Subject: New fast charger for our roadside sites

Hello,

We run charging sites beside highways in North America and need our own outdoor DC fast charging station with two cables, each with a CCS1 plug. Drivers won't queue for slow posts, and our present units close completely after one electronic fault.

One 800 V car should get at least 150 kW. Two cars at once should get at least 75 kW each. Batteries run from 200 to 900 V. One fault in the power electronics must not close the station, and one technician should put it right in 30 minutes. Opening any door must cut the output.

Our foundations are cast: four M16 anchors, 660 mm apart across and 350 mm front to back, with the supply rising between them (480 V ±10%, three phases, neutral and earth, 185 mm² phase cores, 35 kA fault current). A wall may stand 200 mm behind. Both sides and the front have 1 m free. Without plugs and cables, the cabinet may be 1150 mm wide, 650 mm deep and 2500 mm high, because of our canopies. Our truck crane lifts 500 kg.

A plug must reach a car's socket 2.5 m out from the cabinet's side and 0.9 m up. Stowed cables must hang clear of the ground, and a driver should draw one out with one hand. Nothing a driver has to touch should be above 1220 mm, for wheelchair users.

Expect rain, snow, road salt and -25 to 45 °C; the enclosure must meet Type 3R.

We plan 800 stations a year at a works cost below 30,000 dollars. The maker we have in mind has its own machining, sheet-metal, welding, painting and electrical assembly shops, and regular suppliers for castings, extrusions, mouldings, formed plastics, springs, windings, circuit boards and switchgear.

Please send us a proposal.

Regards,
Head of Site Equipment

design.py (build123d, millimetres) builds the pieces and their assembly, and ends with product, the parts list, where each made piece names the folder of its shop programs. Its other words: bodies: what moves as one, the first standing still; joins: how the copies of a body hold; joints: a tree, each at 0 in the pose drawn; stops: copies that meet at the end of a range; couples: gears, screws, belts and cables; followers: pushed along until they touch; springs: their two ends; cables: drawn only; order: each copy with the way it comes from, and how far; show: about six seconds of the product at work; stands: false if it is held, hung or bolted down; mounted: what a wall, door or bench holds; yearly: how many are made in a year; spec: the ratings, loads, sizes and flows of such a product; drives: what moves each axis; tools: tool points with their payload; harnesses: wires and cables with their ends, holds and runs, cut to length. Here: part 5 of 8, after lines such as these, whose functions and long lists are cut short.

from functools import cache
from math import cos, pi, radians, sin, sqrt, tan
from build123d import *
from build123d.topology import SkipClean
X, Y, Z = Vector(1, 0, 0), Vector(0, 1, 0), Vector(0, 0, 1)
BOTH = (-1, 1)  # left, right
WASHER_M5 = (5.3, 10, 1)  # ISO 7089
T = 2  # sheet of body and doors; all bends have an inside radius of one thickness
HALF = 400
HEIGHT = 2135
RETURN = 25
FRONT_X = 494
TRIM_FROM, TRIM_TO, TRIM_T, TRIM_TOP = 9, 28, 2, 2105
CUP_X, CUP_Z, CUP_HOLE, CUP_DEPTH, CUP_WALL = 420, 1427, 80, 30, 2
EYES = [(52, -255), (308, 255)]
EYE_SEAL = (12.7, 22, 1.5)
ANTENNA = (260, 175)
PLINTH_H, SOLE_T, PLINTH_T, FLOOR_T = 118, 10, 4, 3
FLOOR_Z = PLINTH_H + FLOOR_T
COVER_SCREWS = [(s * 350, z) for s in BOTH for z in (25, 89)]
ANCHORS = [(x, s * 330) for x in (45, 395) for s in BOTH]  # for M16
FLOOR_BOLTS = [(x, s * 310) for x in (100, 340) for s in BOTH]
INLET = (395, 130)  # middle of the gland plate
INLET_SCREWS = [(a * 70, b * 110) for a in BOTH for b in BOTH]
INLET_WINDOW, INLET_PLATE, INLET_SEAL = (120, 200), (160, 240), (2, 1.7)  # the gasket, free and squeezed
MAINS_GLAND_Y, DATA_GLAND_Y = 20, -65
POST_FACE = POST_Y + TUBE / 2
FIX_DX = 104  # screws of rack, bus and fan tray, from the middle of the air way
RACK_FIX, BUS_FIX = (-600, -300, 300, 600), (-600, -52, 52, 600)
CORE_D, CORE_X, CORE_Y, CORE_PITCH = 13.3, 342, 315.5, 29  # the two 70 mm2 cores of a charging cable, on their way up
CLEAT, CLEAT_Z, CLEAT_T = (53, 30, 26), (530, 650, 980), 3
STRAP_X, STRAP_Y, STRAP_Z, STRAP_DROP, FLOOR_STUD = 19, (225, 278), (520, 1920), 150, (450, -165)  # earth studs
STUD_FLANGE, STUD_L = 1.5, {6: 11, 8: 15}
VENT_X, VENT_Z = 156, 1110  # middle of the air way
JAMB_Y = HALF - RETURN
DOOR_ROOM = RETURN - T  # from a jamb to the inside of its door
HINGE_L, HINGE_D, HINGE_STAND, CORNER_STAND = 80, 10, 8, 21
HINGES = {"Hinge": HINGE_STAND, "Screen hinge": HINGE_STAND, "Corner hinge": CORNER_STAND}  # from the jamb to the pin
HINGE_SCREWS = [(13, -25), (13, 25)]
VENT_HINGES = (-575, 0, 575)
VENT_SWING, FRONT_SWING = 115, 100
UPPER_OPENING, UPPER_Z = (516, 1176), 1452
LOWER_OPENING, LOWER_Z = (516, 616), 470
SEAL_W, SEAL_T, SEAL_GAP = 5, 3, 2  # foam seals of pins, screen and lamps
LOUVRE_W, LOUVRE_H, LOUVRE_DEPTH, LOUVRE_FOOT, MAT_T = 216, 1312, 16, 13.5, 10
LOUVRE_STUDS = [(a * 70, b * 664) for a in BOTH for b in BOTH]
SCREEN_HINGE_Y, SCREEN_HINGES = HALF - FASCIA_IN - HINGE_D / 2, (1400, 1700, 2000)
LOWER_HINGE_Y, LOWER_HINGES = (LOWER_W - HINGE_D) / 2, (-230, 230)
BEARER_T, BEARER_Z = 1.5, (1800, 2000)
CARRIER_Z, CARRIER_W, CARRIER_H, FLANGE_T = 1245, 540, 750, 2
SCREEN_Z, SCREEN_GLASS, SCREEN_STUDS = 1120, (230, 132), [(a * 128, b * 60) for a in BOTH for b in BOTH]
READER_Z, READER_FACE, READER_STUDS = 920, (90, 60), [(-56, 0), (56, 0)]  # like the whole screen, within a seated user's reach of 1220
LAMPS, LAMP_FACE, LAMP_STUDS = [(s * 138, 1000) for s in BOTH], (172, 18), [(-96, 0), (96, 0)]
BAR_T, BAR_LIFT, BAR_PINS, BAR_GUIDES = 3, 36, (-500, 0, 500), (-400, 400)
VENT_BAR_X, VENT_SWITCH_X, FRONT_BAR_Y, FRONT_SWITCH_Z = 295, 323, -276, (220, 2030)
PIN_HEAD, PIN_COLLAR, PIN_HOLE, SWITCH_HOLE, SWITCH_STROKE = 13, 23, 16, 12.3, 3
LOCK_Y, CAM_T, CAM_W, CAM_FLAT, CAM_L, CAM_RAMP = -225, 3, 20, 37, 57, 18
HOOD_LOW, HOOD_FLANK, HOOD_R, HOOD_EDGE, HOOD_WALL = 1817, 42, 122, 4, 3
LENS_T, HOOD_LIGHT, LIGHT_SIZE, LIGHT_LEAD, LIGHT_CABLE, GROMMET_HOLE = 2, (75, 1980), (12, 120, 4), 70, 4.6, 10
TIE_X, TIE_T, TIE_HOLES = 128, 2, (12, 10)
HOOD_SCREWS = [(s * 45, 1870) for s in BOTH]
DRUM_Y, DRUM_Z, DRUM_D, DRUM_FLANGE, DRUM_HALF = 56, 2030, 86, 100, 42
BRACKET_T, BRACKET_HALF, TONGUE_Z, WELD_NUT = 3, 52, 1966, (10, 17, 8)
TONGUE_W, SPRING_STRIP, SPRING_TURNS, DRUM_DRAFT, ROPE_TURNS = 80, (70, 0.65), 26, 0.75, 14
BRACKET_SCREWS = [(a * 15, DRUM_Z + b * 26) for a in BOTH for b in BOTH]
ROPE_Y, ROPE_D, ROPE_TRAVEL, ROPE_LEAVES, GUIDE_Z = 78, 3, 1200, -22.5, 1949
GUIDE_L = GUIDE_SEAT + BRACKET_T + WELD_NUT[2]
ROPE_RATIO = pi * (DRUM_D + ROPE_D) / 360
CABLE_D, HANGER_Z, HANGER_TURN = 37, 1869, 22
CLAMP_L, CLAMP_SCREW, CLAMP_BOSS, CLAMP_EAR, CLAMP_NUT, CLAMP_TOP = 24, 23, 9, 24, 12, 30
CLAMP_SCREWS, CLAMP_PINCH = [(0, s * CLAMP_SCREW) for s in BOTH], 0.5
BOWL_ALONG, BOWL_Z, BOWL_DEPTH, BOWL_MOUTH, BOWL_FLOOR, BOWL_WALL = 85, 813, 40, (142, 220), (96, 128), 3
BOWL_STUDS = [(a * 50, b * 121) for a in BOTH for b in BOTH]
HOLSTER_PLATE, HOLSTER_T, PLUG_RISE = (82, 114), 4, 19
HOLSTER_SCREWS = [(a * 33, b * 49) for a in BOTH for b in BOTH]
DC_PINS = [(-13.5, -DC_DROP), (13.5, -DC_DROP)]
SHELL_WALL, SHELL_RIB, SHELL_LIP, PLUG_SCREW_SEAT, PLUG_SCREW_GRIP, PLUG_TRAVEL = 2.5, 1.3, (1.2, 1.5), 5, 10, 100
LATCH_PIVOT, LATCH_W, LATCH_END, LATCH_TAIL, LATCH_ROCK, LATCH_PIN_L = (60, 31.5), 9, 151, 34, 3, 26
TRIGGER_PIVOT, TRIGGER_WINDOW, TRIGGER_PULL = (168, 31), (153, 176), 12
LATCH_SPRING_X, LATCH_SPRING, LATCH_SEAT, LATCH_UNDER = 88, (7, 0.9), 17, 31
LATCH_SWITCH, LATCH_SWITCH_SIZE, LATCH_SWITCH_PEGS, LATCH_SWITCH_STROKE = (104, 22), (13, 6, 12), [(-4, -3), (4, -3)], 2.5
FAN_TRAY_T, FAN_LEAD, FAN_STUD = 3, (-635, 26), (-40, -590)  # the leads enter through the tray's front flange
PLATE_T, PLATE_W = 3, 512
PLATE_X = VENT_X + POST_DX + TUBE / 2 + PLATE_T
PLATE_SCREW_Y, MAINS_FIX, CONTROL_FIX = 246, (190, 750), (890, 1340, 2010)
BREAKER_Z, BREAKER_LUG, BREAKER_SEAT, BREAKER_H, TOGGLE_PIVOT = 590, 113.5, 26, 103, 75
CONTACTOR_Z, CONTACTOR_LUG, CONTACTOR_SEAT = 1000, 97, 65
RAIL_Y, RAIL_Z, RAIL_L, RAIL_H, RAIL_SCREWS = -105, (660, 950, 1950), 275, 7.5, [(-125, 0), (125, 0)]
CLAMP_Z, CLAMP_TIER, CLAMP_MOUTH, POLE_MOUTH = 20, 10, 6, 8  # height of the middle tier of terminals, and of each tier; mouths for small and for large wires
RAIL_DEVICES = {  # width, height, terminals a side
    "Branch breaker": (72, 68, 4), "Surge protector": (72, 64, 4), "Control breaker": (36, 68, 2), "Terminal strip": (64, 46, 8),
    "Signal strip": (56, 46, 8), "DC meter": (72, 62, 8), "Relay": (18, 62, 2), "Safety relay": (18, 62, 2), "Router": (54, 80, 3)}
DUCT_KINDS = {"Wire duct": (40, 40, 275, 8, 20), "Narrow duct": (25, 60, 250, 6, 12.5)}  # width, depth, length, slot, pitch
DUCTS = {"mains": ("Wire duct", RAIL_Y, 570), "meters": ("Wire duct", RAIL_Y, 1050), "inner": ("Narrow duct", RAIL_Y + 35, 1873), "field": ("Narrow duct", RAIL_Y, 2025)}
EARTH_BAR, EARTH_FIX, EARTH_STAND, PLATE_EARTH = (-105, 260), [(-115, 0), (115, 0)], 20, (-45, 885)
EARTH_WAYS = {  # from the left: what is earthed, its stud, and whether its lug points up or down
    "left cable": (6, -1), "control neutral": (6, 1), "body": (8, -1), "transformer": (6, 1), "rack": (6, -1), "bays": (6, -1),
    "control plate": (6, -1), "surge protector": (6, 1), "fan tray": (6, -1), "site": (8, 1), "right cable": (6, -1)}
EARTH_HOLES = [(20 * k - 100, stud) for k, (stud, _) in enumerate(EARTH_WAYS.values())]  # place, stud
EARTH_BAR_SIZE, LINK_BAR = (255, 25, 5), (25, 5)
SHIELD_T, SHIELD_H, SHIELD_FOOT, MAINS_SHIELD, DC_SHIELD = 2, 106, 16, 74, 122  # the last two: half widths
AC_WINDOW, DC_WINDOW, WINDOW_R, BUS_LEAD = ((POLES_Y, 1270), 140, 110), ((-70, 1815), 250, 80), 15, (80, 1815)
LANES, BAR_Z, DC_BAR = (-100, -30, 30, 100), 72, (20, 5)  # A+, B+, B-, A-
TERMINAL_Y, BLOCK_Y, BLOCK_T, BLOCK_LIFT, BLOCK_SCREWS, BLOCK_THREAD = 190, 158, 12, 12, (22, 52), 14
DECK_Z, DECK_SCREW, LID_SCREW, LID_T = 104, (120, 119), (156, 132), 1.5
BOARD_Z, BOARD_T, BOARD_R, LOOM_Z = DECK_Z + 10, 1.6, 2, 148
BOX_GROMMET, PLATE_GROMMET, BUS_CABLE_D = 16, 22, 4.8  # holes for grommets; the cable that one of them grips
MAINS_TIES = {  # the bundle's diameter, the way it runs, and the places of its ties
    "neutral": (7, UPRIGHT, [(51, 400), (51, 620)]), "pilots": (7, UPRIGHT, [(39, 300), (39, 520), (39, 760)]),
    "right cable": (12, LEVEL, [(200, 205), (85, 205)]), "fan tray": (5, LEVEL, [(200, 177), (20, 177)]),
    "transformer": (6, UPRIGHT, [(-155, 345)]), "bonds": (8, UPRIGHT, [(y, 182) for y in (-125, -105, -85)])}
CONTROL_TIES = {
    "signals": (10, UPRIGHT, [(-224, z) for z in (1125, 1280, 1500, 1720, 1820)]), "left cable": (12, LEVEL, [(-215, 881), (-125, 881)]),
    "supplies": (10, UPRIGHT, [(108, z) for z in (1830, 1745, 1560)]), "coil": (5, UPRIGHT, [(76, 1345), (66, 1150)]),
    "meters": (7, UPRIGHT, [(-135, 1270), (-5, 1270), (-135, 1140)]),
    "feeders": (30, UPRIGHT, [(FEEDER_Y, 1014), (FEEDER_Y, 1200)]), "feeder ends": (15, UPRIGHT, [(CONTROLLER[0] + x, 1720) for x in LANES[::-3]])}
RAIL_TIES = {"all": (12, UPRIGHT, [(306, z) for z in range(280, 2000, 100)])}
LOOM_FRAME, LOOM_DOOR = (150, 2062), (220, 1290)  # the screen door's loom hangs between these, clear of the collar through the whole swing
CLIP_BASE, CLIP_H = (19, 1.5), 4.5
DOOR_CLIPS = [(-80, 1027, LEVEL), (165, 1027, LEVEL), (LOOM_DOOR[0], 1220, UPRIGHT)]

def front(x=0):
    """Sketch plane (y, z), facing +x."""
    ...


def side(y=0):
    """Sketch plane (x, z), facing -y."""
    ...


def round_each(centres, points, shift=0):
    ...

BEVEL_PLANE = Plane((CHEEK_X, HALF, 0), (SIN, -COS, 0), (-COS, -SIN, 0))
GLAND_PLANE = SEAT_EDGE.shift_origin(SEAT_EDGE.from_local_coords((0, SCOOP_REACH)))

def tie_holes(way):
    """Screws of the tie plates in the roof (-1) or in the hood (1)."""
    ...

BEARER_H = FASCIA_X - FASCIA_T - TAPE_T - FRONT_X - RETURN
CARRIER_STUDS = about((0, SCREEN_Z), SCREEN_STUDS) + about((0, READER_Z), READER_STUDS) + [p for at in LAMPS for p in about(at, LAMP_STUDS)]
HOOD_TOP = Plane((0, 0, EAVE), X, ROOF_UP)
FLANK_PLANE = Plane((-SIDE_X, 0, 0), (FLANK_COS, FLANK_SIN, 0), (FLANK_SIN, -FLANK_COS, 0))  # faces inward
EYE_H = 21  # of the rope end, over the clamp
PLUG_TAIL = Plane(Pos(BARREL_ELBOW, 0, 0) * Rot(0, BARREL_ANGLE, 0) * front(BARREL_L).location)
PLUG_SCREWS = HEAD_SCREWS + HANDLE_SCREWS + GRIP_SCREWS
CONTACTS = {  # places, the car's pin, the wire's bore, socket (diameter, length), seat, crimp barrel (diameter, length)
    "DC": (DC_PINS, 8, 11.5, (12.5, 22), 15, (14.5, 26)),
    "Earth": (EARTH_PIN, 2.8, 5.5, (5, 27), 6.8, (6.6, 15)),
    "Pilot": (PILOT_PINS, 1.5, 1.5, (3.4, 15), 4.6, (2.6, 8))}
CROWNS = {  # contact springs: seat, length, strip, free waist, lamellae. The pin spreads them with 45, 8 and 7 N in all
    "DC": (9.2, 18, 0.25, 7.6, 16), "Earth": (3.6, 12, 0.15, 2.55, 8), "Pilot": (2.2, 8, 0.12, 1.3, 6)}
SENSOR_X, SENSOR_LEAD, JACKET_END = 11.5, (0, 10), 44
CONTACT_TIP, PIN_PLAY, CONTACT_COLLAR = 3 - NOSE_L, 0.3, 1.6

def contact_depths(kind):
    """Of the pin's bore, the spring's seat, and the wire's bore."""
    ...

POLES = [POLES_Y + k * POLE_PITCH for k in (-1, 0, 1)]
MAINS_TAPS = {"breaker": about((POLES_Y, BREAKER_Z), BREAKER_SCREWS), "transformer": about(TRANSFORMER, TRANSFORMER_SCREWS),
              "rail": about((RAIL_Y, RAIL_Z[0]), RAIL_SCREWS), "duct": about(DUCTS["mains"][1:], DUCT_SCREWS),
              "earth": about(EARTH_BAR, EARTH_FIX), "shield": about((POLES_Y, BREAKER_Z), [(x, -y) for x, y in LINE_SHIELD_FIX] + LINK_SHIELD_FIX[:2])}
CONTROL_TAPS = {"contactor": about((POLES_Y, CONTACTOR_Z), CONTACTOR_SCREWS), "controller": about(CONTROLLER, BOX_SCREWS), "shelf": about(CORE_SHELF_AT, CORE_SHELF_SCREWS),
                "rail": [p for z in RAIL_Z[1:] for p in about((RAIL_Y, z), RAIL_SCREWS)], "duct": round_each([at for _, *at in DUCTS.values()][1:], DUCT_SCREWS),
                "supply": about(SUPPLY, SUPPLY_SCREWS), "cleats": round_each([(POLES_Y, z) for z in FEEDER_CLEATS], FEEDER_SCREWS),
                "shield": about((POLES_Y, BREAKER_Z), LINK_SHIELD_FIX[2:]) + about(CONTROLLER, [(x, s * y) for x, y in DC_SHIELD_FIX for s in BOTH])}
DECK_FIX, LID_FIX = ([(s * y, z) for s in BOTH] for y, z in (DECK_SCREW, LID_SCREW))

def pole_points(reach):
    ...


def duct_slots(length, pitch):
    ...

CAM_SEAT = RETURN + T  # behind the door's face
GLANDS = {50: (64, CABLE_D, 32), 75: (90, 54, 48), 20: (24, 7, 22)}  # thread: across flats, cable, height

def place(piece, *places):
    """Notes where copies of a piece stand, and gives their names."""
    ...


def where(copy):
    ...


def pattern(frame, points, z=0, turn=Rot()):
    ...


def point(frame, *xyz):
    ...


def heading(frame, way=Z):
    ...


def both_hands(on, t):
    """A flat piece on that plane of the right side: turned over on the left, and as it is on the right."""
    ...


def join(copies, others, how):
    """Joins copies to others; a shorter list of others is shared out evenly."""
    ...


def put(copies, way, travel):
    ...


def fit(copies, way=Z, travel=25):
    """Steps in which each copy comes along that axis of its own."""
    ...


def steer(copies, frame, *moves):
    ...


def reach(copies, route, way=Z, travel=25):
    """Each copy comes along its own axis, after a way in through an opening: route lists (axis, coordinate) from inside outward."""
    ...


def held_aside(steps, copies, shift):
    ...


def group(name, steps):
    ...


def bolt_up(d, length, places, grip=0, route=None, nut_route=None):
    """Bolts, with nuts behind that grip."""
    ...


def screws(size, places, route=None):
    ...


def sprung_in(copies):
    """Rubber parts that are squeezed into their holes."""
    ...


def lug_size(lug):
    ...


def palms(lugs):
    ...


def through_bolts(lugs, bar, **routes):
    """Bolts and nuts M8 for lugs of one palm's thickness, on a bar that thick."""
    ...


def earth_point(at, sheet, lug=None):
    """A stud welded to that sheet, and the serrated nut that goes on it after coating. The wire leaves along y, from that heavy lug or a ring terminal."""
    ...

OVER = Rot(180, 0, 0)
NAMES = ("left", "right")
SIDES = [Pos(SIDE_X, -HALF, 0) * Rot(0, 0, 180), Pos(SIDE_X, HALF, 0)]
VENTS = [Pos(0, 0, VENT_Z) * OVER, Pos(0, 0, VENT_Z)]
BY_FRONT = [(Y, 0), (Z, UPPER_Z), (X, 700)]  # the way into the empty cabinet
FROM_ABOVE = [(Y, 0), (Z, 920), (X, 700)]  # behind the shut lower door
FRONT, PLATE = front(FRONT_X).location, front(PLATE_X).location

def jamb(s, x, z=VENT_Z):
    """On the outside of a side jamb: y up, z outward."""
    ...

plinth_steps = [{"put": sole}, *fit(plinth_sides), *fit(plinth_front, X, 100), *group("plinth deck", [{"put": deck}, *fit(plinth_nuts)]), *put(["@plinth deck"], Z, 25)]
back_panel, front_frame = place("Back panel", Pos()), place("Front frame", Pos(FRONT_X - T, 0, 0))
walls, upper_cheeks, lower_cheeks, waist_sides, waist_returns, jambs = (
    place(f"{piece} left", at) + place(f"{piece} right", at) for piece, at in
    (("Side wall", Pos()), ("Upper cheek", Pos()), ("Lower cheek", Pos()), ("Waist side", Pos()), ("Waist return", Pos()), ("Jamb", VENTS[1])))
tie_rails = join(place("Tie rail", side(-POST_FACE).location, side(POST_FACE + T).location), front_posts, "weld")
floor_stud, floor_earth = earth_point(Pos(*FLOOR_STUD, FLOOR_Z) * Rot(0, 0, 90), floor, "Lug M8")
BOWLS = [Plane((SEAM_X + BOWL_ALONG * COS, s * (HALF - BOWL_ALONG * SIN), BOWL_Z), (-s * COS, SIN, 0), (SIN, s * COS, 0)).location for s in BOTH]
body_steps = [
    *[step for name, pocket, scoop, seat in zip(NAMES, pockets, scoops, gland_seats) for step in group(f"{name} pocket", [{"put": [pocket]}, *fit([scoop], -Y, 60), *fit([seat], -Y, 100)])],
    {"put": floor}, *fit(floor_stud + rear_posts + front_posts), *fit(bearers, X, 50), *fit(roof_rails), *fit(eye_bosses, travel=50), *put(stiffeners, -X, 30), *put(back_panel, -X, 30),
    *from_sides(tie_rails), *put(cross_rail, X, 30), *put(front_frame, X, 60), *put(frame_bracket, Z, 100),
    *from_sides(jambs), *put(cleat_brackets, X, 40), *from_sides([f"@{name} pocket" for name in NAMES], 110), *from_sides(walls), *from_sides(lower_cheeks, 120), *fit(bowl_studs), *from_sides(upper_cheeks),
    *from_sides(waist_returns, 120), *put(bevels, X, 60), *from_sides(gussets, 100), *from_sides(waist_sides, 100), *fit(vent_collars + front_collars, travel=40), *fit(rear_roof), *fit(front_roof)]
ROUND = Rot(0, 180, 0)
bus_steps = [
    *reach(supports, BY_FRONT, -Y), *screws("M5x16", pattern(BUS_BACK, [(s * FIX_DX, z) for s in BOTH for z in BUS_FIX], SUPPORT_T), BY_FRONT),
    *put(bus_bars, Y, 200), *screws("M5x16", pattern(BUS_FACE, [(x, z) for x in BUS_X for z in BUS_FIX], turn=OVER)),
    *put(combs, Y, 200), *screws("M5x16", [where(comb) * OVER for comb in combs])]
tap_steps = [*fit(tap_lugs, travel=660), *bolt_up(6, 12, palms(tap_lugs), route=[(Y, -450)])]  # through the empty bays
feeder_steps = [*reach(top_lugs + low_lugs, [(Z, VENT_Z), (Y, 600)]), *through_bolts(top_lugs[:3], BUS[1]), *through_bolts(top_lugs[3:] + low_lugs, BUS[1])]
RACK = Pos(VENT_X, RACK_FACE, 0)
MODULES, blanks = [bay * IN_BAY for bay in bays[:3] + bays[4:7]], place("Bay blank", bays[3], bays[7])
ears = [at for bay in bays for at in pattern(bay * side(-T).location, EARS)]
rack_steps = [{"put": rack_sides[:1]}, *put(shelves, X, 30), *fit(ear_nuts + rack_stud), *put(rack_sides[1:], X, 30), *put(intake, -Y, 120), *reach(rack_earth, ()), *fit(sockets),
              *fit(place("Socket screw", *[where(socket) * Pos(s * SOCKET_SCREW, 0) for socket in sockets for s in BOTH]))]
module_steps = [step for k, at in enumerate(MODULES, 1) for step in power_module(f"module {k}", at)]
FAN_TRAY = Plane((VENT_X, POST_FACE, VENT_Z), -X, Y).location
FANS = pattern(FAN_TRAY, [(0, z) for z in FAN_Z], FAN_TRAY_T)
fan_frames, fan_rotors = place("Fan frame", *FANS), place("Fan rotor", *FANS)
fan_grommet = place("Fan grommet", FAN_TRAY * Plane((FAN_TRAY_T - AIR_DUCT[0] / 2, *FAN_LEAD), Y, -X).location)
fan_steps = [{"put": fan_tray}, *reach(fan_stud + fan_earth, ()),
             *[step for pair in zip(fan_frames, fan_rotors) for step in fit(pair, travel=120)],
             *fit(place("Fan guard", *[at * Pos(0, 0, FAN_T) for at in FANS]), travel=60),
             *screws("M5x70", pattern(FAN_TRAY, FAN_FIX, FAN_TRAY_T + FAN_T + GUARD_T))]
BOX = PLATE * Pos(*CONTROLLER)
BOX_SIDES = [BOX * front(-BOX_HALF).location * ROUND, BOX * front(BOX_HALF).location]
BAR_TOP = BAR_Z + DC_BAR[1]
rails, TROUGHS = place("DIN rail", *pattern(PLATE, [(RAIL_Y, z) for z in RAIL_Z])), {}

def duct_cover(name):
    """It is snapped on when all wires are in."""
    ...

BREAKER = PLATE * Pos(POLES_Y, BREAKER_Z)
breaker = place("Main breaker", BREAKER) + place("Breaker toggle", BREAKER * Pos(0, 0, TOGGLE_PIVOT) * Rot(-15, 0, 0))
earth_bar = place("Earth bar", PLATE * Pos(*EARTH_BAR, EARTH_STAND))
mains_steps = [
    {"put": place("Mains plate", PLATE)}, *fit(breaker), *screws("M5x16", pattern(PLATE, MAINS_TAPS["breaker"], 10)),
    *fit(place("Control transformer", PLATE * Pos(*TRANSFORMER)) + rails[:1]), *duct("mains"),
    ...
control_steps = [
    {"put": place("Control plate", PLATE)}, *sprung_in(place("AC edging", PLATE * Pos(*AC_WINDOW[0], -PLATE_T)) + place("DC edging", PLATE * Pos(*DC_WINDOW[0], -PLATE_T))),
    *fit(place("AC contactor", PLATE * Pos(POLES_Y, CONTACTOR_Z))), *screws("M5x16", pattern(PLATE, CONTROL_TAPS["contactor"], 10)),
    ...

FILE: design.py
# Power joints in the front room
links = place("Mains link", *pattern(PLATE, [(y, 0) for y in POLES]))
branch_lugs = place("Tap lug", *pattern(BREAKER, pole_points(BREAKER_LUG)[3:], BREAKER_SEAT + LINK_BAR[1]))
line_lugs = place("Line lug", *pattern(BREAKER, pole_points(BREAKER_LUG)[:3], BREAKER_SEAT, Rot(0, 0, 180)))
feed_lugs = place("Lug M10", *pattern(PLATE, [(y, CONTACTOR_Z + CONTACTOR_LUG) for y in POLES], CONTACTOR_SEAT))
input_lugs = place("Lug M8", *pattern(BOX, [(x, TERMINAL_Y) for x in LANES], BAR_TOP))
output_lugs = place("Core lug", *pattern(BOX, [(x, -TERMINAL_Y) for x in LANES], BAR_TOP, Rot(0, 0, 180)))
EARTHS = {name: where(earth_bar[0]) * Pos(x, 0, EARTH_BAR_SIZE[2]) * Rot(0, 0, 90 - 90 * s) for (name, (_, s)), (x, _) in zip(EARTH_WAYS.items(), EARTH_HOLES)}
bus_grommet = place("Slit grommet", PLATE * Pos(*BUS_LEAD) * OVER)
PLATE_BOND = PLATE * Pos(*PLATE_EARTH) * Rot(0, 0, 180)
main_earths = place("Lug M8", EARTHS["body"], EARTHS["site"])
BESIDE_BOX = [(Y, -230), (X, 700)]

power_steps = [
    *steer(links, Pos(), 85 * X, -200 * Y, -150 * Z, 250 * X), *fit(branch_lugs + line_lugs + feed_lugs + input_lugs + main_earths, travel=220),
    *bolt_up(10, 20, [where(link) * Pos(0, CONTACTOR_Z - CONTACTOR_LUG, CONTACTOR_SEAT + LINK_BAR[1]) for link in links] + palms(branch_lugs + line_lugs + feed_lugs)),
    *through_bolts(input_lugs, DC_BAR[1], nut_route=BESIDE_BOX), *through_bolts(main_earths, EARTH_BAR_SIZE[2], nut_route=[(Z, 335), (X, 700)])]
outlet_steps = [
    *fit(output_lugs, travel=220), *through_bolts(output_lugs, DC_BAR[1], nut_route=BESIDE_BOX),
    *bolt_up(6, 12, [at for name, at in EARTHS.items() if EARTH_WAYS[name][0] == 6] + [PLATE_BOND])]
shield_steps = [
    *fit(place("Controller cover", BOX), travel=150), *screws("M4x8", [at for wall in BOX_SIDES for at in pattern(wall, LID_FIX, LID_T)], [(X, 700)]), *duct_cover("inner"), *duct_cover("field"),
    *steer(place("Mains shield", BREAKER), Pos(), 70 * X, -240 * Z, 250 * X), *fit(place("Line shield", BREAKER * Rot(0, 0, 180)) + place("DC shield", BOX, BOX * Rot(0, 0, 180)), travel=220),
    *screws("M5x8", pattern(PLATE, MAINS_TAPS["shield"] + CONTROL_TAPS["shield"], SHIELD_T))]

# Fittings of the body
GLAND_PLATE = Pos(*INLET, FLOOR_Z + INLET_SEAL[1])
MAINS_GLAND, DATA_GLAND = pattern(GLAND_PLATE, [(0, MAINS_GLAND_Y), (0, DATA_GLAND_Y)], FLOOR_T)  # their caps are tightened from inside
OUTLETS = [at * GLAND_PLANE.location for at in SIDES]
CUPS = [jamb(s, CUP_X, CUP_Z) * Pos(0, 0, RETURN) for s in BOTH]
STOP = CUPS[1] * Pos(0, 0, -CUP_DEPTH)
SWITCHES = [jamb(s, VENT_SWITCH_X) for s in BOTH] + pattern(FRONT, [(FRONT_BAR_Y, z) for z in FRONT_SWITCH_Z])
stop = place("Stop switch", STOP) + place("Stop button", STOP)
door_switches = list(zip(*(place(piece, *[at * Pos(0, 0, -T) for at in SWITCHES]) for piece in ("Door switch", "Door plunger"))))
CLEATS = pattern(front(CORE_X - CLEAT[2] / 2).location, [(s * CORE_Y, z) for s in BOTH for z in CLEAT_Z])


def gland(thread, at, wall, route=()):
    return fit(place(f"Gland M{thread}", at), travel=300) + reach(place(f"Gland nut M{thread}", at * Pos(0, 0, -wall) * OVER), route, travel=15)


fitting_steps = [
    *fit(place("Sealing washer", *pattern(Pos(), EYES, HEIGHT))), *sprung_in(place("Floor plug", *pattern(Pos(), ANCHORS, FLOOR_Z, OVER))),
    *fit(place("Lifting eye", *pattern(Pos(), EYES, HEIGHT + EYE_SEAL[2])) + place("Antenna", Pos(*ANTENNA, HEIGHT))), *reach(place("Thin nut M12", Pos(*ANTENNA, HEIGHT - T) * OVER), BY_FRONT),
    *put(join(place("Edge trim", *both_hands(BEVEL_PLANE.offset(-TRIM_T), TRIM_T)), upper_cheeks, "glue"), X, 60),
    *fit(join(place("Blank cup", CUPS[0]) + place("Stop cup", CUPS[1]), upper_cheeks, "glue"), travel=40),
    *fit(stop, travel=80), *reach(place("Ring nut M22", STOP * Pos(0, 0, -CUP_WALL) * OVER), BY_FRONT),
    *[{**step, "put": list(unit)} for unit in door_switches for step in reach(unit[:1], [(X, 400), *BY_FRONT], -Z, 30)], *fit(place("Thin nut M12", *[at * Rot(0, 0, 30) for at in SWITCHES]), travel=40),
    *reach(place("Cable cleat", *CLEATS) + floor_earth, BY_FRONT), *screws("M6x35", [at * Pos(0, 0, CLEAT[2]) for at in CLEATS], BY_FRONT),
    *fit(place("Wall grommet", *[wall * side().location * Pos(s * LIGHT_LEAD, DRUM_Z) for s, wall in zip(BOTH, SIDES)]), -Z),
    *[step for at in OUTLETS for step in gland(50, at, T, BY_FRONT)]]
inlet_steps = [
    *group("gland plate", [{"put": place("Gland plate", GLAND_PLATE)}, *gland(75, MAINS_GLAND, FLOOR_T), *gland(20, DATA_GLAND, FLOOR_T)]),
    *steer(place("Inlet gasket", Pos(*INLET, FLOOR_Z)), Pos(), 60 * Z, 300 * X), *steer(["@gland plate"], Pos(), 60 * Z, 300 * X), *screws("M5x12", pattern(GLAND_PLATE, INLET_SCREWS, FLOOR_T), [(Z, 200), (X, 700)])]
join(["Edge trim-1", "Edge trim-2"], lower_cheeks, "glue")

BODIES, JOINTS, STOPS, COUPLES, FOLLOWERS, SPRINGS, STRAPS = {"cabinet": []}, [], [], [], [], [], {}


def joint(name, kind, copies, frame, axis, on="cabinet", **more):
    """A body, and the joint of the same name on which it moves."""
    BODIES[name] = copies
    JOINTS.append({"name": name, "type": kind, "on": on, "moves": name, "at": point(frame), "axis": heading(frame, axis), **more})


def copies_in(steps):
    return [copy for step in steps for copy in (copies_in(step["steps"]) if "group" in step else step["put"]) if copy[0] != "@"]


joint("stop button", "slide", stop[1:], STOP, -Z, range=[0, 4], holds_by=stop)
STOPS.append({"joint": "stop button", "at": 4, "between": stop})
joint("breaker toggle", "hinge", breaker[1:], BREAKER * Pos(0, 0, TOGGLE_PIVOT), X, range=[0, 30], holds_by=breaker)
for k, fan in enumerate(FANS):
    joint(f"fan {k + 1}", "hinge", [fan_rotors[k]], fan, Z)


def hang(name, leaf, steps, hinges, kind, axis, swing, after):
    """Welds the hinges to a door and fits it out. Gives that group, and the places of its fastenings inside the cabinet."""
    bases, leaves = place(f"{kind} base", *hinges), join(place(f"{kind} leaf", *hinges), leaf, "weld")
    steps = [{"put": leaf}, *[step for pair in zip(bases, leaves) for step in fit(pair, -Y, 40)], *steps]
    joint(name, "hinge", [copy for copy in copies_in(steps) if copy not in bases + sum(BODIES.values(), [])], Pos(hinges[0].position), axis,
          range=[0, swing], after=after, holds_by="hand")
    return group(name, steps), [at for hinge in hinges for at in pattern(hinge * side(-HINGES[kind] - T).location, HINGE_SCREWS)]


def bond(name, leaf, on_leaf, sheet, on_sheet, route=()):
    """The two ends of a door's earth strap. Gives the steps for the door's stud, and for what goes on it."""
    (stud, parts), (fixed_stud, fixed_parts) = earth_point(on_leaf, leaf), earth_point(on_sheet, sheet)
    body_steps.extend(reach(fixed_stud, route))
    fitting_steps.extend(reach(fixed_parts, route))
    STRAPS[name] = fixed_stud + stud
    return fit(stud), reach(parts, ())


def bond_front(name, leaf, z):
    return bond(name, leaf, FRONT * Pos(STRAP_Y[0], z, DOOR_ROOM) * OVER, front_frame, FRONT * Pos(STRAP_Y[1], z - STRAP_DROP, -T) * ROUND, BY_FRONT)


def plunger(name, unit, pusher, stroke, on="cabinet"):
    """The switch's own spring keeps its plunger against that copy."""
    joint(name, "slide", list(unit[1:]), where(unit[1]), Z, on=on, range=stroke)
    FOLLOWERS.append({"joint": name, "between": [unit[1], pusher], "toward": 1})


def lock_pins(frame, leaf):
    at = [(0, z) for z in BAR_PINS]
    return fit(join(place("Lock pin", *pattern(frame, at, DOOR_ROOM, OVER)), leaf, "weld")), sprung_in(place("Pin seal", *pattern(frame, at, SEAL_GAP - SEAL_T)))


def lock_bar(name, frame, sheet, route):
    """Fits a door's lock bar, and lifts it while that door goes on. Spring washers keep it where the hand leaves it."""
    inside, at = frame * Pos(0, 0, -T) * ROUND, [(0, z) for z in BAR_GUIDES]
    bar, guides = place("Side lock bar" if name in NAMES else "Lock bar", inside), place("Guide screw", *pattern(inside, at))
    washers = place("Spring washer", *pattern(inside, at, BAR_T))
    body_steps.extend(fit(join(place("Clinch nut", *pattern(frame, at)), sheet, "press")))
    joint(f"{name} bar", "slide", bar, inside, Y, range=[0, BAR_LIFT], holds_by=washers[:1] + bar)
    STOPS.extend({"joint": f"{name} bar", "at": end, "between": bar + guides[:1]} for end in (0, BAR_LIFT))
    fitting_steps.extend(reach(bar, route, travel=30 if name in NAMES else 40) + reach(washers + guides, [(X, 400), *BY_FRONT]))
    return held_aside(put([f"@{name} door"], heading(frame), 100), bar, BAR_LIFT * Z)


def vent_door(s, name, frame):
    leaf, skin = place("Vent door", frame), jamb(s, VENT_X) * Pos(0, 0, DOOR_ROOM)
    pack = skin * Pos(0, 0, -LOUVRE_DEPTH)
    pins, seals = lock_pins(jamb(s, VENT_BAR_X), leaf)
    strap = jamb(s, STRAP_X, VENT_Z + (VENT_HINGES[-1] - STRAP_DROP) / 2)
    stud, earth = bond(f"{name} door", leaf, strap * Pos(0, STRAP_DROP, DOOR_ROOM) * OVER, [jambs[s > 0]], strap)
    steps = [*pins, *stud, *fit(join(place("Clinch stud", *pattern(skin, LOUVRE_STUDS, T, OVER)), leaf, "press"), -Z), *earth, *seals,
             *fit(join(place("Vent gasket", skin * OVER), leaf, "glue"), travel=40),
             *[step for piece in ("Louvre panel", "Filter mat", "Filter guard") for step in fit(place(piece, pack), -Z, 50)], *fit(place("Nut M4", *pattern(skin, LOUVRE_STUDS, -2, OVER)))]
    hinges = [frame * Pos(HINGE_D / 2, JAMB_Y + HINGE_STAND, z) for z in VENT_HINGES]
    door, fixings = hang(f"{name} door", leaf, steps, hinges, "Hinge", s * Z, VENT_SWING, {f"{name} bar": BAR_LIFT})
    return door + lock_bar(name, jamb(s, VENT_BAR_X), [jambs[s > 0]], [(X, VENT_X), (Z, VENT_Z + 80), (Y, s * 700)]) + screws("M5x8", fixings, [(X, VENT_X), *BY_FRONT])


DOOR_FACE = FRONT * Pos(0, 0, RETURN)
CARRIER = DOOR_FACE * Pos(0, 0, BEARER_H - BEARER_T)
door_clips = place("Cable clip", *[CARRIER * Pos(y, z) * Rot(0, 0, turn) * ROUND for y, z, turn in DOOR_CLIPS])
door_bracket = place("Loom bracket", CARRIER * Plane(LOOM_DOOR, -Z, -Y).location)


def screen_door():
    leaf, bar = place("Screen door", Pos()), FRONT * Pos(FRONT_BAR_Y, UPPER_Z)
    carrier = place("Screen carrier", DOOR_FACE * Pos(0, CARRIER_Z))
    hats = join(carrier + place("Fascia bearer", *pattern(DOOR_FACE, [(0, z) for z in BEARER_Z])), leaf, "weld")
    fascia = place("Fascia", Pos())
    tapes = [place("Carrier tape" if hat in carrier else "Bearer tape", where(hat) * Pos(0, 0, BEARER_H))[0] for hat in hats]
    join(join(tapes, hats, "glue"), fascia, "glue")
    ends = join(place("Carrier end", *[where(carrier[0]) * Rot(0, 0, 90 * s) * side(CARRIER_W / 2 - 3).location for s in BOTH]), carrier, "weld")
    join(ends, leaf, "weld")
    back, lamp_studs = -SEAL_GAP - FLANGE_T, round_each(LAMPS, LAMP_STUDS)
    gaskets = place("Screen gasket", CARRIER * Pos(0, SCREEN_Z, -SEAL_GAP)) + place("Lamp gasket", *pattern(CARRIER, LAMPS, -SEAL_GAP))
    units = place("Touch screen", CARRIER * Pos(0, SCREEN_Z)) + place("Card reader", CARRIER * Pos(0, READER_Z)) + place("Lamp lens", *pattern(CARRIER, LAMPS))
    nuts = place("Nut M4", *[CARRIER * Pos(*at, back - BOARD_T * (at in lamp_studs)) * OVER for at in CARRIER_STUDS])
    pins, seals = lock_pins(bar, leaf)
    stud, earth = bond_front("screen door", leaf, STRAP_Z[1])
    join(door_bracket, carrier, "weld")
    steps = [*pins, *stud, *fit(hats), *fit(ends, -Z), *fit(door_bracket, X, 70), *fit(join(place("Carrier stud", *pattern(CARRIER, CARRIER_STUDS, BEARER_T, OVER)), carrier, "press"), -Z), *earth, *seals, *fit(tapes),
             *fit(join(place("Upper gasket", FRONT * Pos(0, UPPER_Z, DOOR_ROOM) * OVER), leaf, "glue"), travel=40), *fit(gaskets, -Z, 90), *fit(units, -Z, 90),
             *fit(place("Status lamp", *pattern(CARRIER, LAMPS, back - BOARD_T)), -Z, 90), *fit(nuts, travel=80),
             *fit(join(door_clips, carrier, "glue"), travel=80)]
    hinges = [Pos(FRONT_X + HINGE_STAND, SCREEN_HINGE_Y, z) * Rot(0, 0, -90) for z in SCREEN_HINGES]
    door, fixings = hang("screen door", leaf, steps, hinges, "Screen hinge", Z, FRONT_SWING, {"screen bar": BAR_LIFT})
    BODIES["screen door"] += fascia
    body_steps.extend(reach(join(place("Clinch nut", *fixings), front_frame, "press"), BY_FRONT))
    door += lock_bar("screen", bar, front_frame, [(Y, 0), (X, VENT_X), (Z, VENT_Z + 80), (Y, -700)])
    return door + fit(place("Screw M5x12", *[at * Pos(0, 0, -T - 5) * OVER for at in fixings]), travel=50) + put(fascia, X, 80)


def lower_door():
    leaf, lock = place("Lower door", FRONT * Pos(0, LOWER_Z)), DOOR_FACE * Pos(LOCK_Y, LOWER_Z)
    unit, cam_at = place("Lock housing", lock) + place("Lock barrel", lock), lock * Pos(0, 0, -CAM_SEAT) * OVER
    cam = place("Lock cam", cam_at) + place("Washer M5", cam_at * Pos(0, 0, CAM_T)) + place("Screw M5x8", cam_at * Pos(0, 0, CAM_T + WASHER_M5[2]))
    joint("cam lock", "hinge", unit[1:] + cam, lock, Z, on="lower door", range=[0, 90], holds_by=unit)
    stud, earth = bond_front("lower door", leaf, STRAP_Z[0])
    steps = [*stud, *earth, *fit(join(place("Lower gasket", FRONT * Pos(0, LOWER_Z, DOOR_ROOM) * OVER), leaf, "glue"), travel=40),
             *fit(unit, travel=40), *fit(place("Ring nut M22", lock * Pos(0, 0, -T) * OVER), travel=40)]
    hinges = [Pos(FRONT_X + CORNER_STAND, LOWER_HINGE_Y, LOWER_Z + z) * Rot(0, 0, -90) for z in LOWER_HINGES]
    door, fixings = hang("lower door", leaf, steps, hinges, "Corner hinge", Z, FRONT_SWING, {"cam lock": 90})
    return door + put(["@lower door"], X, 100) + screws("M5x8", fixings, FROM_ABOVE) + reach(cam, FROM_ABOVE, travel=20)


HANGERS = [at * Pos(0, ROPE_Y, HANGER_Z) * Rot(0, 0, -s * HANGER_TURN) for s, at in zip(BOTH, SIDES)]
DRUMS = [at * Plane((0, DRUM_Y, DRUM_Z), Y, X).location for at in SIDES]


def retractor(name, at, drum_at, hanger_at):
    """The spring drum on the side wall, the hood over it, and the hanger under its nose."""
    arbor, drum, spring = place("Drum arbor", drum_at), place("Rope drum", drum_at), place("Power spring", drum_at)
    lid = join(place("Drum lid", drum_at), drum, "weld")  # ultrasonic
    SPRINGS.append({"copy": spring[0], "from": ["cabinet", point(drum_at, 5, 0, 0)], "to": [f"{name} drum", point(drum_at, DRUM_D / 2 - 0.5, 0, 0)]})
    seats = [drum_at * turn * Pos(0, 0, DRUM_HALF - 1) for turn in (Rot(), OVER)]
    inner, outer = join(place("Bearing inner ring", *seats), arbor, "press"), join(place("Bearing outer ring", *seats), drum + lid, "press")
    ends = [drum_at * turn * Pos(0, 0, BRACKET_HALF) for turn in (Rot(), OVER)]
    cassette = [{"put": drum}, *group(f"{name} spring", [{"put": arbor}, {"put": spring, "in_place": "wound"}]), *put([f"@{name} spring"], heading(drum_at, -Z), 70), *fit(lid, -Z),
                *[step for pair in zip(inner, outer) for step in fit(pair)]]
    bracket = place("Drum bracket", at)
    nut = join(place("Weld nut", at * Pos(0, ROPE_Y, TONGUE_Z + BRACKET_T)), bracket, "weld")  # projection welded
    unit = [{"put": bracket}, *fit(nut, travel=10), *group(f"{name} drum", cassette), *put([f"@{name} drum"], heading(at, Y), 100), *fit(place("Washer M5", *ends)), *screws("M5x8", [end * Pos(0, 0, 1) for end in ends])]
    hood, top, wall = place("Hood", at), at * HOOD_TOP.location, at * side(-T).location
    lens_at = FLANK_PLANE.offset(HOOD_WALL).location
    lenses = [at * Rot(0, 0, 90) * lens for lens in both_hands(Plane(Rot(0, 0, -90) * lens_at), LENS_T)]
    lights = place("Hood light", lenses[0] * Pos(*HOOD_LIGHT, 0) * OVER, lenses[1] * Pos(*HOOD_LIGHT, LENS_T))
    lenses = join(place("Hood lens", *lenses), hood, "glue")
    join(lights, lenses, "glue")
    upper, lower = place("Hanger top", hanger_at), place("Hanger bottom", hanger_at * OVER)
    eye_at = at * Pos(0, ROPE_Y, HANGER_Z + CLAMP_TOP)
    eye, guide = place("Rope end", eye_at), place("Rope guide", at * Pos(0, ROPE_Y, GUIDE_Z))
    buffer = join(place("Rope buffer", eye_at * Pos(0, 0, EYE_H)), eye, "press")
    hanger = [{"put": upper}, *fit(eye), *fit(buffer), *screws("M4x40", pattern(hanger_at, CLAMP_SCREWS, CLAMP_EAR))]
    closing = [*fit(lower, travel=150), *fit(place("Nut M4", *pattern(hanger_at, CLAMP_SCREWS, -CLAMP_NUT, OVER)), travel=150)]
    outlet_steps.extend(closing)
    joint(f"{name} drum", "hinge", drum + lid + outer, drum_at, -Z, range=[0, ROPE_TRAVEL / ROPE_RATIO])
    joint(f"{name} hanger", "cord", copies_in(hanger + closing), at * Pos(0, ROPE_Y, GUIDE_Z), -Z, range=[0, ROPE_TRAVEL])
    COUPLES.append({"follows": f"{name} hanger", "drive": f"{name} drum", "ratio": ROPE_RATIO, "drum": drum[0]})
    return [*group(f"{name} retractor", unit), *put([f"@{name} retractor"], heading(at, Y), 30), *screws("M5x8", pattern(wall, BRACKET_SCREWS), BY_FRONT),
            *group(f"{name} hood", [{"put": hood}, *put(lenses, heading(at, -Y), 80), *put(lights, heading(at, -Y), 80), *fit(place("Tie plate", *pattern(top, [(-TIE_X, 0), (TIE_X, 0)]))),
                                    *screws("M4x12", pattern(top, tie_holes(1), TIE_T)), *fit(place("Nut M4", *pattern(top, tie_holes(1), -HOOD_WALL, OVER)), travel=15)]),
            *put([f"@{name} hood"], heading(at, Y), 130), *fit(place("Roof screw", *pattern(top, tie_holes(-1), TIE_T))), *reach(place("Hood screw", *pattern(wall, HOOD_SCREWS)), BY_FRONT),
            *fit(guide, -Z, 40), *group(f"{name} hanger", hanger), *put([f"@{name} hanger"], -Z, 150)]


PLUGS = [bowl * Plane((0, PLUG_RISE, HOLSTER_T - BOWL_DEPTH), Z, Y).location for bowl in BOWLS]


def holster(name, bowl, at):
    inward = Y if bowl.position.Y < 0 else -Y
    dish = join(place("Holster bowl", bowl), [f"Lower cheek {name}-1"], "glue")  # bedded in sealant
    steps = [{"put": dish}, *fit(place("Holster", at), X, 80), *screws("M4x12", pattern(bowl, HOLSTER_SCREWS, HOLSTER_T - BOWL_DEPTH)),
             *fit(place("Nut M4", *pattern(bowl, HOLSTER_SCREWS, -BOWL_DEPTH - BOWL_WALL, OVER)), travel=40)]
    return group(f"{name} holster", steps) + steer([f"@{name} holster"], Pos(), heading(bowl, -8.4 * Z), 14 * inward, -25 * X, 300 * inward, 300 * Z, 300 * X) + reach(place("Nut M4", *pattern(bowl, BOWL_STUDS, -T - BOWL_WALL, OVER)), BY_FRONT)


def plug(name, at):
    """Spring, latch, trigger and their pins go in from outside, last, with the holster as the gauge."""
    body, cover, insert, latch, trigger, potting = (place(f"Plug {piece}", at) for piece in ("body", "cover", "insert", "latch", "trigger", "potting"))
    contacts = join([copy for kind, (pins, *_) in CONTACTS.items() for copy in place(f"{kind} contact", *pattern(at * front(CONTACT_TIP).location, pins))], insert, "press")
    across, open_side, on = at * side().location, heading(at, Y), f"{name} plug"
    pins, spring = place("Latch pin", *pattern(across, [LATCH_PIVOT, TRIGGER_PIVOT], -LATCH_PIN_L / 2)), place("Latch spring", at * Pos(LATCH_SPRING_X, 0, LATCH_SEAT))
    for shell in (body, cover):
        join(pins, shell, "press")
    retainer = join(place("Contact retainer", at), potting, "glue")
    sensors = join(place("Contact sensor", *pattern(at * front(SENSOR_X).location, DC_PINS)), contacts[:2], "glue")
    join(sensors, potting, "glue")
    switch = [copy for piece in ("switch", "plunger") for copy in place(f"Latch {piece}", at * Pos(LATCH_SWITCH[0], 0, LATCH_SWITCH[1]))]
    boot, sprung = join(place("Cable boot", at * PLUG_TAIL.location), body, "clamp"), []
    for contact in contacts:
        kind = contact.split()[0]
        crown = join(place(f"{kind} crown spring", where(contact) * Pos(0, 0, contact_depths(kind)[1] - CROWNS[kind][1])), [contact], "press")
        sprung += group(contact.lower(), [{"put": [contact]}, *fit(crown, -Z)]) + put([f"@{contact.lower()}"], heading(at, X), 45)
    wired = [{"put": insert}, *sprung, *fit(retainer, X, 35), *fit(sensors, travel=35), {"put": potting, "in_place": "poured"}]
    steps = [{"put": body}, *group(f"{name} insert", wired), *put([f"@{name} insert"], open_side, 40),
             *put(place("Cable sleeve", at * PLUG_TAIL.location) + boot, open_side, 40), *put(switch, open_side, 40),
             *put(cover, open_side, 40), *fit(place("Plug screw", *pattern(across, PLUG_SCREWS, -PLUG_SCREW_SEAT, OVER)), travel=55)]
    joint(on, "slide", [copy for copy in copies_in(steps) if copy != switch[1]] + pins + spring, at, X, range=[0, PLUG_TRAVEL], comes_out=True, after={f"{name} trigger": TRIGGER_PULL})
    joint(f"{name} trigger", "hinge", trigger, across * Pos(*TRIGGER_PIVOT), Z, on=on, range=[0, TRIGGER_PULL])
    joint(f"{name} latch", "hinge", latch, across * Pos(*LATCH_PIVOT), -Z, on=on, range=[0, LATCH_ROCK])
    STOPS.extend({"joint": f"{name} trigger", "at": end, "between": trigger + body} for end in (0, TRIGGER_PULL))
    FOLLOWERS.append({"joint": f"{name} latch", "between": latch + trigger, "toward": -1})
    plunger(f"{name} proximity", switch, latch[0], [-LATCH_SWITCH_STROKE, 0], on=on)
    SPRINGS.append({"copy": spring[0], "from": [on, point(at, LATCH_SPRING_X, 0, LATCH_SEAT)], "to": [f"{name} latch", point(at, LATCH_SPRING_X, 0, LATCH_UNDER)]})
    hook_in = {**steer(latch, at, 2.6 * Z, 20 * X, 10 * X + 2 * Z, 60 * X + 30 * Z)[0], "turn": {"at": point(at, -22, 0, 26), "axis": heading(at, -Y), "angle": 2.5}}
    return [*group(on, steps), *put([f"@{on}"], heading(at, X), 100), *fit(spring, travel=40), hook_in, *fit(trigger, travel=50), *fit(pins, travel=40)]


def door_open(s, steps):
    """Work through the left (-1) or right (1) side, whose door was hung while the cabinet was empty, and now stands open."""
    return held_aside(steps, BODIES[f"{NAMES[s > 0]} door"], 3 * HALF * s * Y)


def mount(name, steps, fixes):
    """A mounting plate, fitted out and wired on the bench."""
    return group(name, steps) + put([f"@{name}"], X, 260) + screws("M6x10", pattern(PLATE, [(s * PLATE_SCREW_Y, z) for s in BOTH for z in fixes]))


vent_steps = [step for args in zip(BOTH, NAMES, VENTS) for step in vent_door(*args)]
front_steps = lower_door() + screen_door()
for name, unit in zip((*NAMES, "lower", "screen"), door_switches):
    plunger(f"{name} interlock", unit, BODIES[f"{name} door"][0], [0, SWITCH_STROKE])

ORDER = [
    *plinth_steps, *group("body", body_steps), *put(["@body"], Z, 30), *bolt_up(12, 25, pattern(Pos(), FLOOR_BOLTS, FLOOR_Z), route=BY_FRONT),
    *put(place("Plinth cover", Pos()), -X, 20), *screws("M6x10", pattern(front().location, COVER_SCREWS, 0, OVER)),
    *[step for args in zip(NAMES, BOWLS, PLUGS) for step in holster(*args)], *fitting_steps,
    *[step for args in zip(NAMES, SIDES, DRUMS, HANGERS) for step in retractor(*args)],
    *vent_steps, *door_open(1, bus_steps), *group("rack", rack_steps),
    *door_open(-1, [*put(["@rack"], -Y, 620), *screws("M5x8", pattern(RACK * side().location, [(s * FIX_DX, VENT_Z + z) for s in BOTH for z in RACK_FIX])),
                    *tap_steps, *module_steps, *put(blanks, -Y, 620), *screws("M5x8", ears)]),
    *mount("control", control_steps, CONTROL_FIX), *door_open(1, feeder_steps), *mount("mains", mains_steps, MAINS_FIX), *inlet_steps, *power_steps, *group("fans", fan_steps),
    *door_open(1, [*put(["@fans"], Y, 160), *screws("M5x8", pattern(FAN_TRAY, [(s * FIX_DX, z) for s in BOTH for z in RACK_FIX], FAN_TRAY_T))]), *sprung_in(fan_grommet + bus_grommet),
    *[step for args in zip(NAMES, PLUGS) for step in plug(*args)], *outlet_steps, *shield_steps, *front_steps]


# Retractor ropes of braided UHMW-PE

CABLES = []
ROPE, ROPE_START = "black fabric", DRUM_HALF - 3 - ROPE_D * (ROPE_TURNS + 1)  # along the drum: the turns that pay out lie over the guide
for k, name in enumerate(NAMES):
    start, eye = DRUMS[k] * Rot(0, 0, ROPE_LEAVES) * Pos((DRUM_D + ROPE_D) / 2, 0, ROPE_START), where(f"Rope end-{k + 1}") * Pos(0, 0, EYE_H + 18)
    spots = [start.position, *(Vector(point(SIDES[k], 0, ROPE_Y, GUIDE_Z + z)) for z in (GUIDE_L - 2, 0)), eye.position]
    chords = [b - a for a, b in zip(spots, spots[1:])]
    ways = [heading(start, -Y), *[a * b.length / a.length + b * a.length / b.length for a, b in zip(chords, chords[1:])], heading(eye, -Z)]
    CABLES.append({"d": ROPE_D, "finish": ROPE, "through": [[body, list(spot), list(Vector(way).normalized())] for body, spot, way in zip(3 * ["cabinet"] + [f"{name} hanger"], spots, ways)]})
    shares = [n / 6 / ROPE_TURNS for n in range(6 * ROPE_TURNS + 1)]
    turns = [DRUMS[k] * Rot(0, 0, ROPE_LEAVES + (180 - ROPE_LEAVES + 360 * ROPE_TURNS) * u) * Pos((DRUM_D + ROPE_D) / 2, 0, ROPE_START + ROPE_D * (ROPE_TURNS + 0.5) * u) for u in shares]
    CABLES.append({"d": ROPE_D, "finish": ROPE, "through": [[f"{name} drum", point(at), heading(at, Y)] for at in turns]})  # wound on the drum


# Harnesses

HARNESSES = []
EARTH = {"PE": "green-yellow"}  # nets and their colours
PHASES, DC = {"L1": "brown", "L2": "orange", "L3": "yellow"}, {"DC-": "blue", "DC+": "red"}
LINE, CHAIN = {"L230": "black", "N230": "white"}, "red"
TWELVE, CAN = {"+12V": "blue", "GND": "grey"}, {"CANH": "white", "CANL": "brown", "GND": "grey"}
CONTROL_WIRE, SIGNAL_WIRE, SENSE_WIRE = "0.75 mm2", "0.34 mm2", "0.75 mm2 silicone 1000 V"  # behind 6 A; behind 5 A; sleeved, short-circuit-proof
DATA_PAIR, BUS_CABLE, LIGHT_LINE = ("2x0.25 twisted pair", 3), ("3x0.25 screened cable", BUS_CABLE_D), ("2x0.34 cable", LIGHT_CABLE)
MARKED, CROSSED = "numbered sleeves, and each lead is cut to reach its own socket", "the lead is crossed, and suits either way round"
WIRE_X = PLATE_X + RAIL_H + CLAMP_Z  # level of the rail terminals
RING_LIFT = 4.5  # of the barrel of a 16 mm2 ring over its seat


def end(copy, by, xyz, way, row=None, **more):
    """Where wires leave that copy, in its own coordinates."""
    at = where(copy)
    return {"on": copy, "by": by, "at": point(at, *xyz), "out": heading(at, way), **({"row": heading(at, row)} if row else {}), **more}


def terminals(copy, by, spots, way, **more):
    """Single ends side by side, numbered from 1."""
    middle = sum(map(Vector, spots), Vector()) / len(spots)
    return end(copy, by, middle, way, pins={str(k): point(where(copy), *p) for k, p in enumerate(spots, 1)}, **more)


def clamps(device, s, *ways, tiers=(0,)):
    """Ferrules in the lower (-1) or upper (1) terminals of a rail device, tier by tier in each of those ways."""
    width, _, count = RAIL_DEVICES[device.rpartition("-")[0]]
    return terminals(device, "ferrule", [((way + 0.5) * width / count - width / 2, s * 40, CLAMP_Z + tier * CLAMP_TIER) for way in ways for tier in tiers], s * Y)


def header(board, number, **more):
    return {"board": board, "ref": f"J{number}", **more}


def ring(copy, stud, seat, **more):
    """A ring terminal on that seat, whose wire leaves along y."""
    return {"on": copy, "by": f"ring M{stud}", "at": point(seat), "out": heading(seat, Y), "row": heading(seat), **more}


def on_stud(stud, **more):
    return ring(stud, 6, where(stud) * Pos(0, 0, STUD_FLANGE), **more)


def earthed(name, **more):
    return ring(earth_bar[0], 6, EARTHS[name], **more)


def lugged(copy, lug, x=0, **more):
    """The mouth of a heavy lug, which is bolted to that copy."""
    section, stud, barrel, _, length = lug_size(lug)
    return {**end(lug, f"ring M{stud}", (x, length, barrel / 2), Y, drawn=lug, mm2=section, after=lug, **more), "on": copy}


def node(at, along, **more):
    """A breakout, or with more a hold, a splice or the end of a jacket."""
    return {"at": list(at), "along": list(along), **more}


def grip(copy, *xyz, way=Z, **more):
    return node(point(where(copy), *xyz), heading(where(copy), way), by=copy, **more)


def ties(copy, face, bundle, d=None, lane=0, s=1, **more):
    """A bundle's ties on the front (1) or the back (-1) of that face; a thinner one may lie in a lane beside the middle."""
    room, turn, places = bundle
    return [node(point(at, lane, 0, s * (d or room) / 2), heading(at, Y), tie=copy, **more) for at in pattern(face, places, turn=Rot(0, 0, turn))]


def rail_ties(s, outside, d, *heights, lane=0, **more):
    """On the left (-1) or right (1) tie rail, by their heights."""
    y = s * (POST_FACE + (T + d / 2 if outside else -d / 2))
    return {z: node((x + lane, y, z), Z, tie=tie_rails[s > 0], **more) for x, z in RAIL_TIES["all"][2] if z in heights}


def mains_ties(name, **more):
    return ties("Mains plate-1", PLATE, MAINS_TIES[name], **more)


def control_ties(name, behind=False, **more):
    return ties("Control plate-1", PLATE * Pos(0, 0, -PLATE_T * behind), CONTROL_TIES[name], s=-1 if behind else 1, **more)


def clipped(clip, d):
    return node(point(where(clip), 0, 0, CLIP_H + d / 2), heading(where(clip), Y), tie=clip)


def near(stop, x=None, y=None, z=None):
    """The place of an end or hold, with some of its coordinates replaced."""
    return [own if value is None else value for own, value in zip(stop["at"], (x, y, z))]


def ahead(stop, length):
    return list(Vector(stop["at"]) + Vector(stop.get("out") or stop["along"]) * length)


def points(frame, *spots):
    return [point(frame, *p) for p in spots]


def into(name, clamp, lane=0, d=3, sink=0):
    """From a terminal through the nearest slot of that duct, to a lane beyond its middle and nearer its floor."""
    kind, middle, z = DUCTS[name]
    (w, _, length, slot, pitch), (x, y, start) = DUCT_KINDS[kind], clamp["at"]
    gap, play, s = min((middle + u for u in duct_slots(length, pitch)), key=lambda u: abs(u - y)), max(slot - d - 0.4, 0) / 2, 1 if start > z else -1
    y = min(max(y, gap - play), gap + play)
    return [(x, y, z + s * (w / 2 + 3)), (x - sink, y, z - s * lane)]


def run(*via, duct=None, **more):
    """Ends, holds and corners in turn. It is dressed by hand along these, unless it is given free lengths."""
    dressed = not any(isinstance(stop, int) for stop in via)
    return [{"via": via, **({"dressed": True} if dressed else {}), **({"in": TROUGHS[duct]} if duct else {}), **more}]


def ducted(name, start, *ends, d=3):
    """Branches from a breakout in that duct to terminals."""
    return [item for k, clamp in enumerate(ends) for item in run(start, *into(name, clamp, 7 - 4 * (k % 3), d)[::-1], clamp, duct=name)]


def jumper(name, a, b, *lay):
    """Between two terminals of one rail; between close ones it hardly enters the duct."""
    return run(a, *into(name, a, *lay), *into(name, b, *lay)[::-1], b, duct=name if abs(a["at"][1] - b["at"][1]) > 30 else None)


def bow(a, b, height):
    return a, ahead(a, height), ahead(b, height), b


def cores(nets, first, second):
    """Net, pin, pin and colour; pins count from 1 where none are given."""
    return [(net, str(first[k] if first else k + 1), str(second[k] if second else k + 1), colour) for k, (net, colour) in enumerate(nets.items())]


def wires(a, b, size, amps, nets, first=(), second=()):
    return [[net, (a, i), (b, j), f"{size} {colour}", 0 if net == "PE" else amps] for net, i, j, colour in cores(nets, first, second)]


def cable(a, b, kind, amps, nets, first=(), second=()):
    """amps: of every core, or a list."""
    loads = amps if isinstance(amps, list) else len(nets) * [amps]
    return [{"kind": kind[0], "d": kind[1], "from": a, "to": b, **({"cores": [[*core, load] for core, load in zip(cores(nets, first, second), loads)]} if nets else {})}]


def link(size, amps, nets, *via, **more):
    """Wires that have a run of their own from end to end."""
    return run(*via, **more) + wires(via[0], via[-1], size, amps, nets)


def harness(name, after, *items):
    """Gathers runs, wires and cables, and names their ends and holds."""
    ends, holds, found = {}, {}, {"runs": [], "wires": [], "cables": []}

    def label(stop):
        is_end = "along" not in stop or stop.get("by") in ("strip", "splice")
        known = ends if is_end else holds
        if stop not in known.values():
            known[f"{'X' if is_end else 'H'}{len(known) + 1}"] = stop
        return next(key for key, value in known.items() if value == stop)

    for item in sum(items, []):
        if isinstance(item, list):
            found["wires"].append([item[0], *(f"{label(stop)}.{pin}" for stop, pin in item[1:3]), *item[3:]])
        elif "kind" in item:
            found["cables"].append({**item, "from": label(item["from"]), "to": label(item["to"])})
        else:
            via = []
            for stop in item["via"]:
                if via and isinstance(via[-1], str) and not isinstance(stop, int):
                    via.append(0)  # as long as its corners make it
                via.append(label(stop) if isinstance(stop, dict) else stop if isinstance(stop, int) else list(stop))
            found["runs"].append({**item, "via": via})
    HARNESSES.append({"name": name, "after": after, "ends": ends, "holds": holds, **{key: value for key, value in found.items() if value}})


def last(steps):
    return copies_in(steps)[-1]


FITTED, WIRED = fan_grommet[0], last(outlet_steps)  # all units are in the cabinet; the charging cables are bolted on

# The installer's supply cable rises from the foundation; its neutral serves the surge protector alone
site = {"by": "open", "at": [*point(MAINS_GLAND)[:2], 2], "out": list(Z)}
tails = node(point(MAINS_GLAND, 0, 0, GLANDS[75][2] + 5), Z, by="strip")
lines = [lugged(breaker[0], lug, fitted_in_place=True) for lug in line_lugs]
neutral, site_earth = clamps("Branch breaker-1", 1, 3), lugged(earth_bar[0], main_earths[1], fitted_in_place=True)
harness("Site supply", "@gland plate", run(site, 144, grip("Gland M75-1", 0, 0, 20), 33, tails),
        cable(site, tails, ("3x185+95+16 XLPE cable", GLANDS[75][1]), [230, 230, 230, 0, 0], {**PHASES, "N": "grey 16 mm2", "PE": "green-yellow 95 mm2"}),
        *[run(tails, ahead(tails, 32), near(line, z=300), line) + wires(tails, line, "185 mm2 XLPE", 230, {net: PHASES[net]}, [k]) for k, (net, line) in enumerate(zip(PHASES, lines), 1)],
        run(tails, ahead(tails, 18), (340, 51, 250), (PLATE_X + 4, 51, 350), *mains_ties("neutral"), (WIRE_X, 51, 735), near(neutral, z=735), neutral),
        wires(tails, neutral, "16 mm2 XLPE", 0, {"N": "grey"}, [4]),
        run(tails, ahead(tails, 30), (420, 40, 290), (410, 20, 360), near(site_earth, z=360), site_earth), wires(tails, site_earth, "95 mm2 XLPE", 0, EARTH, [5]))
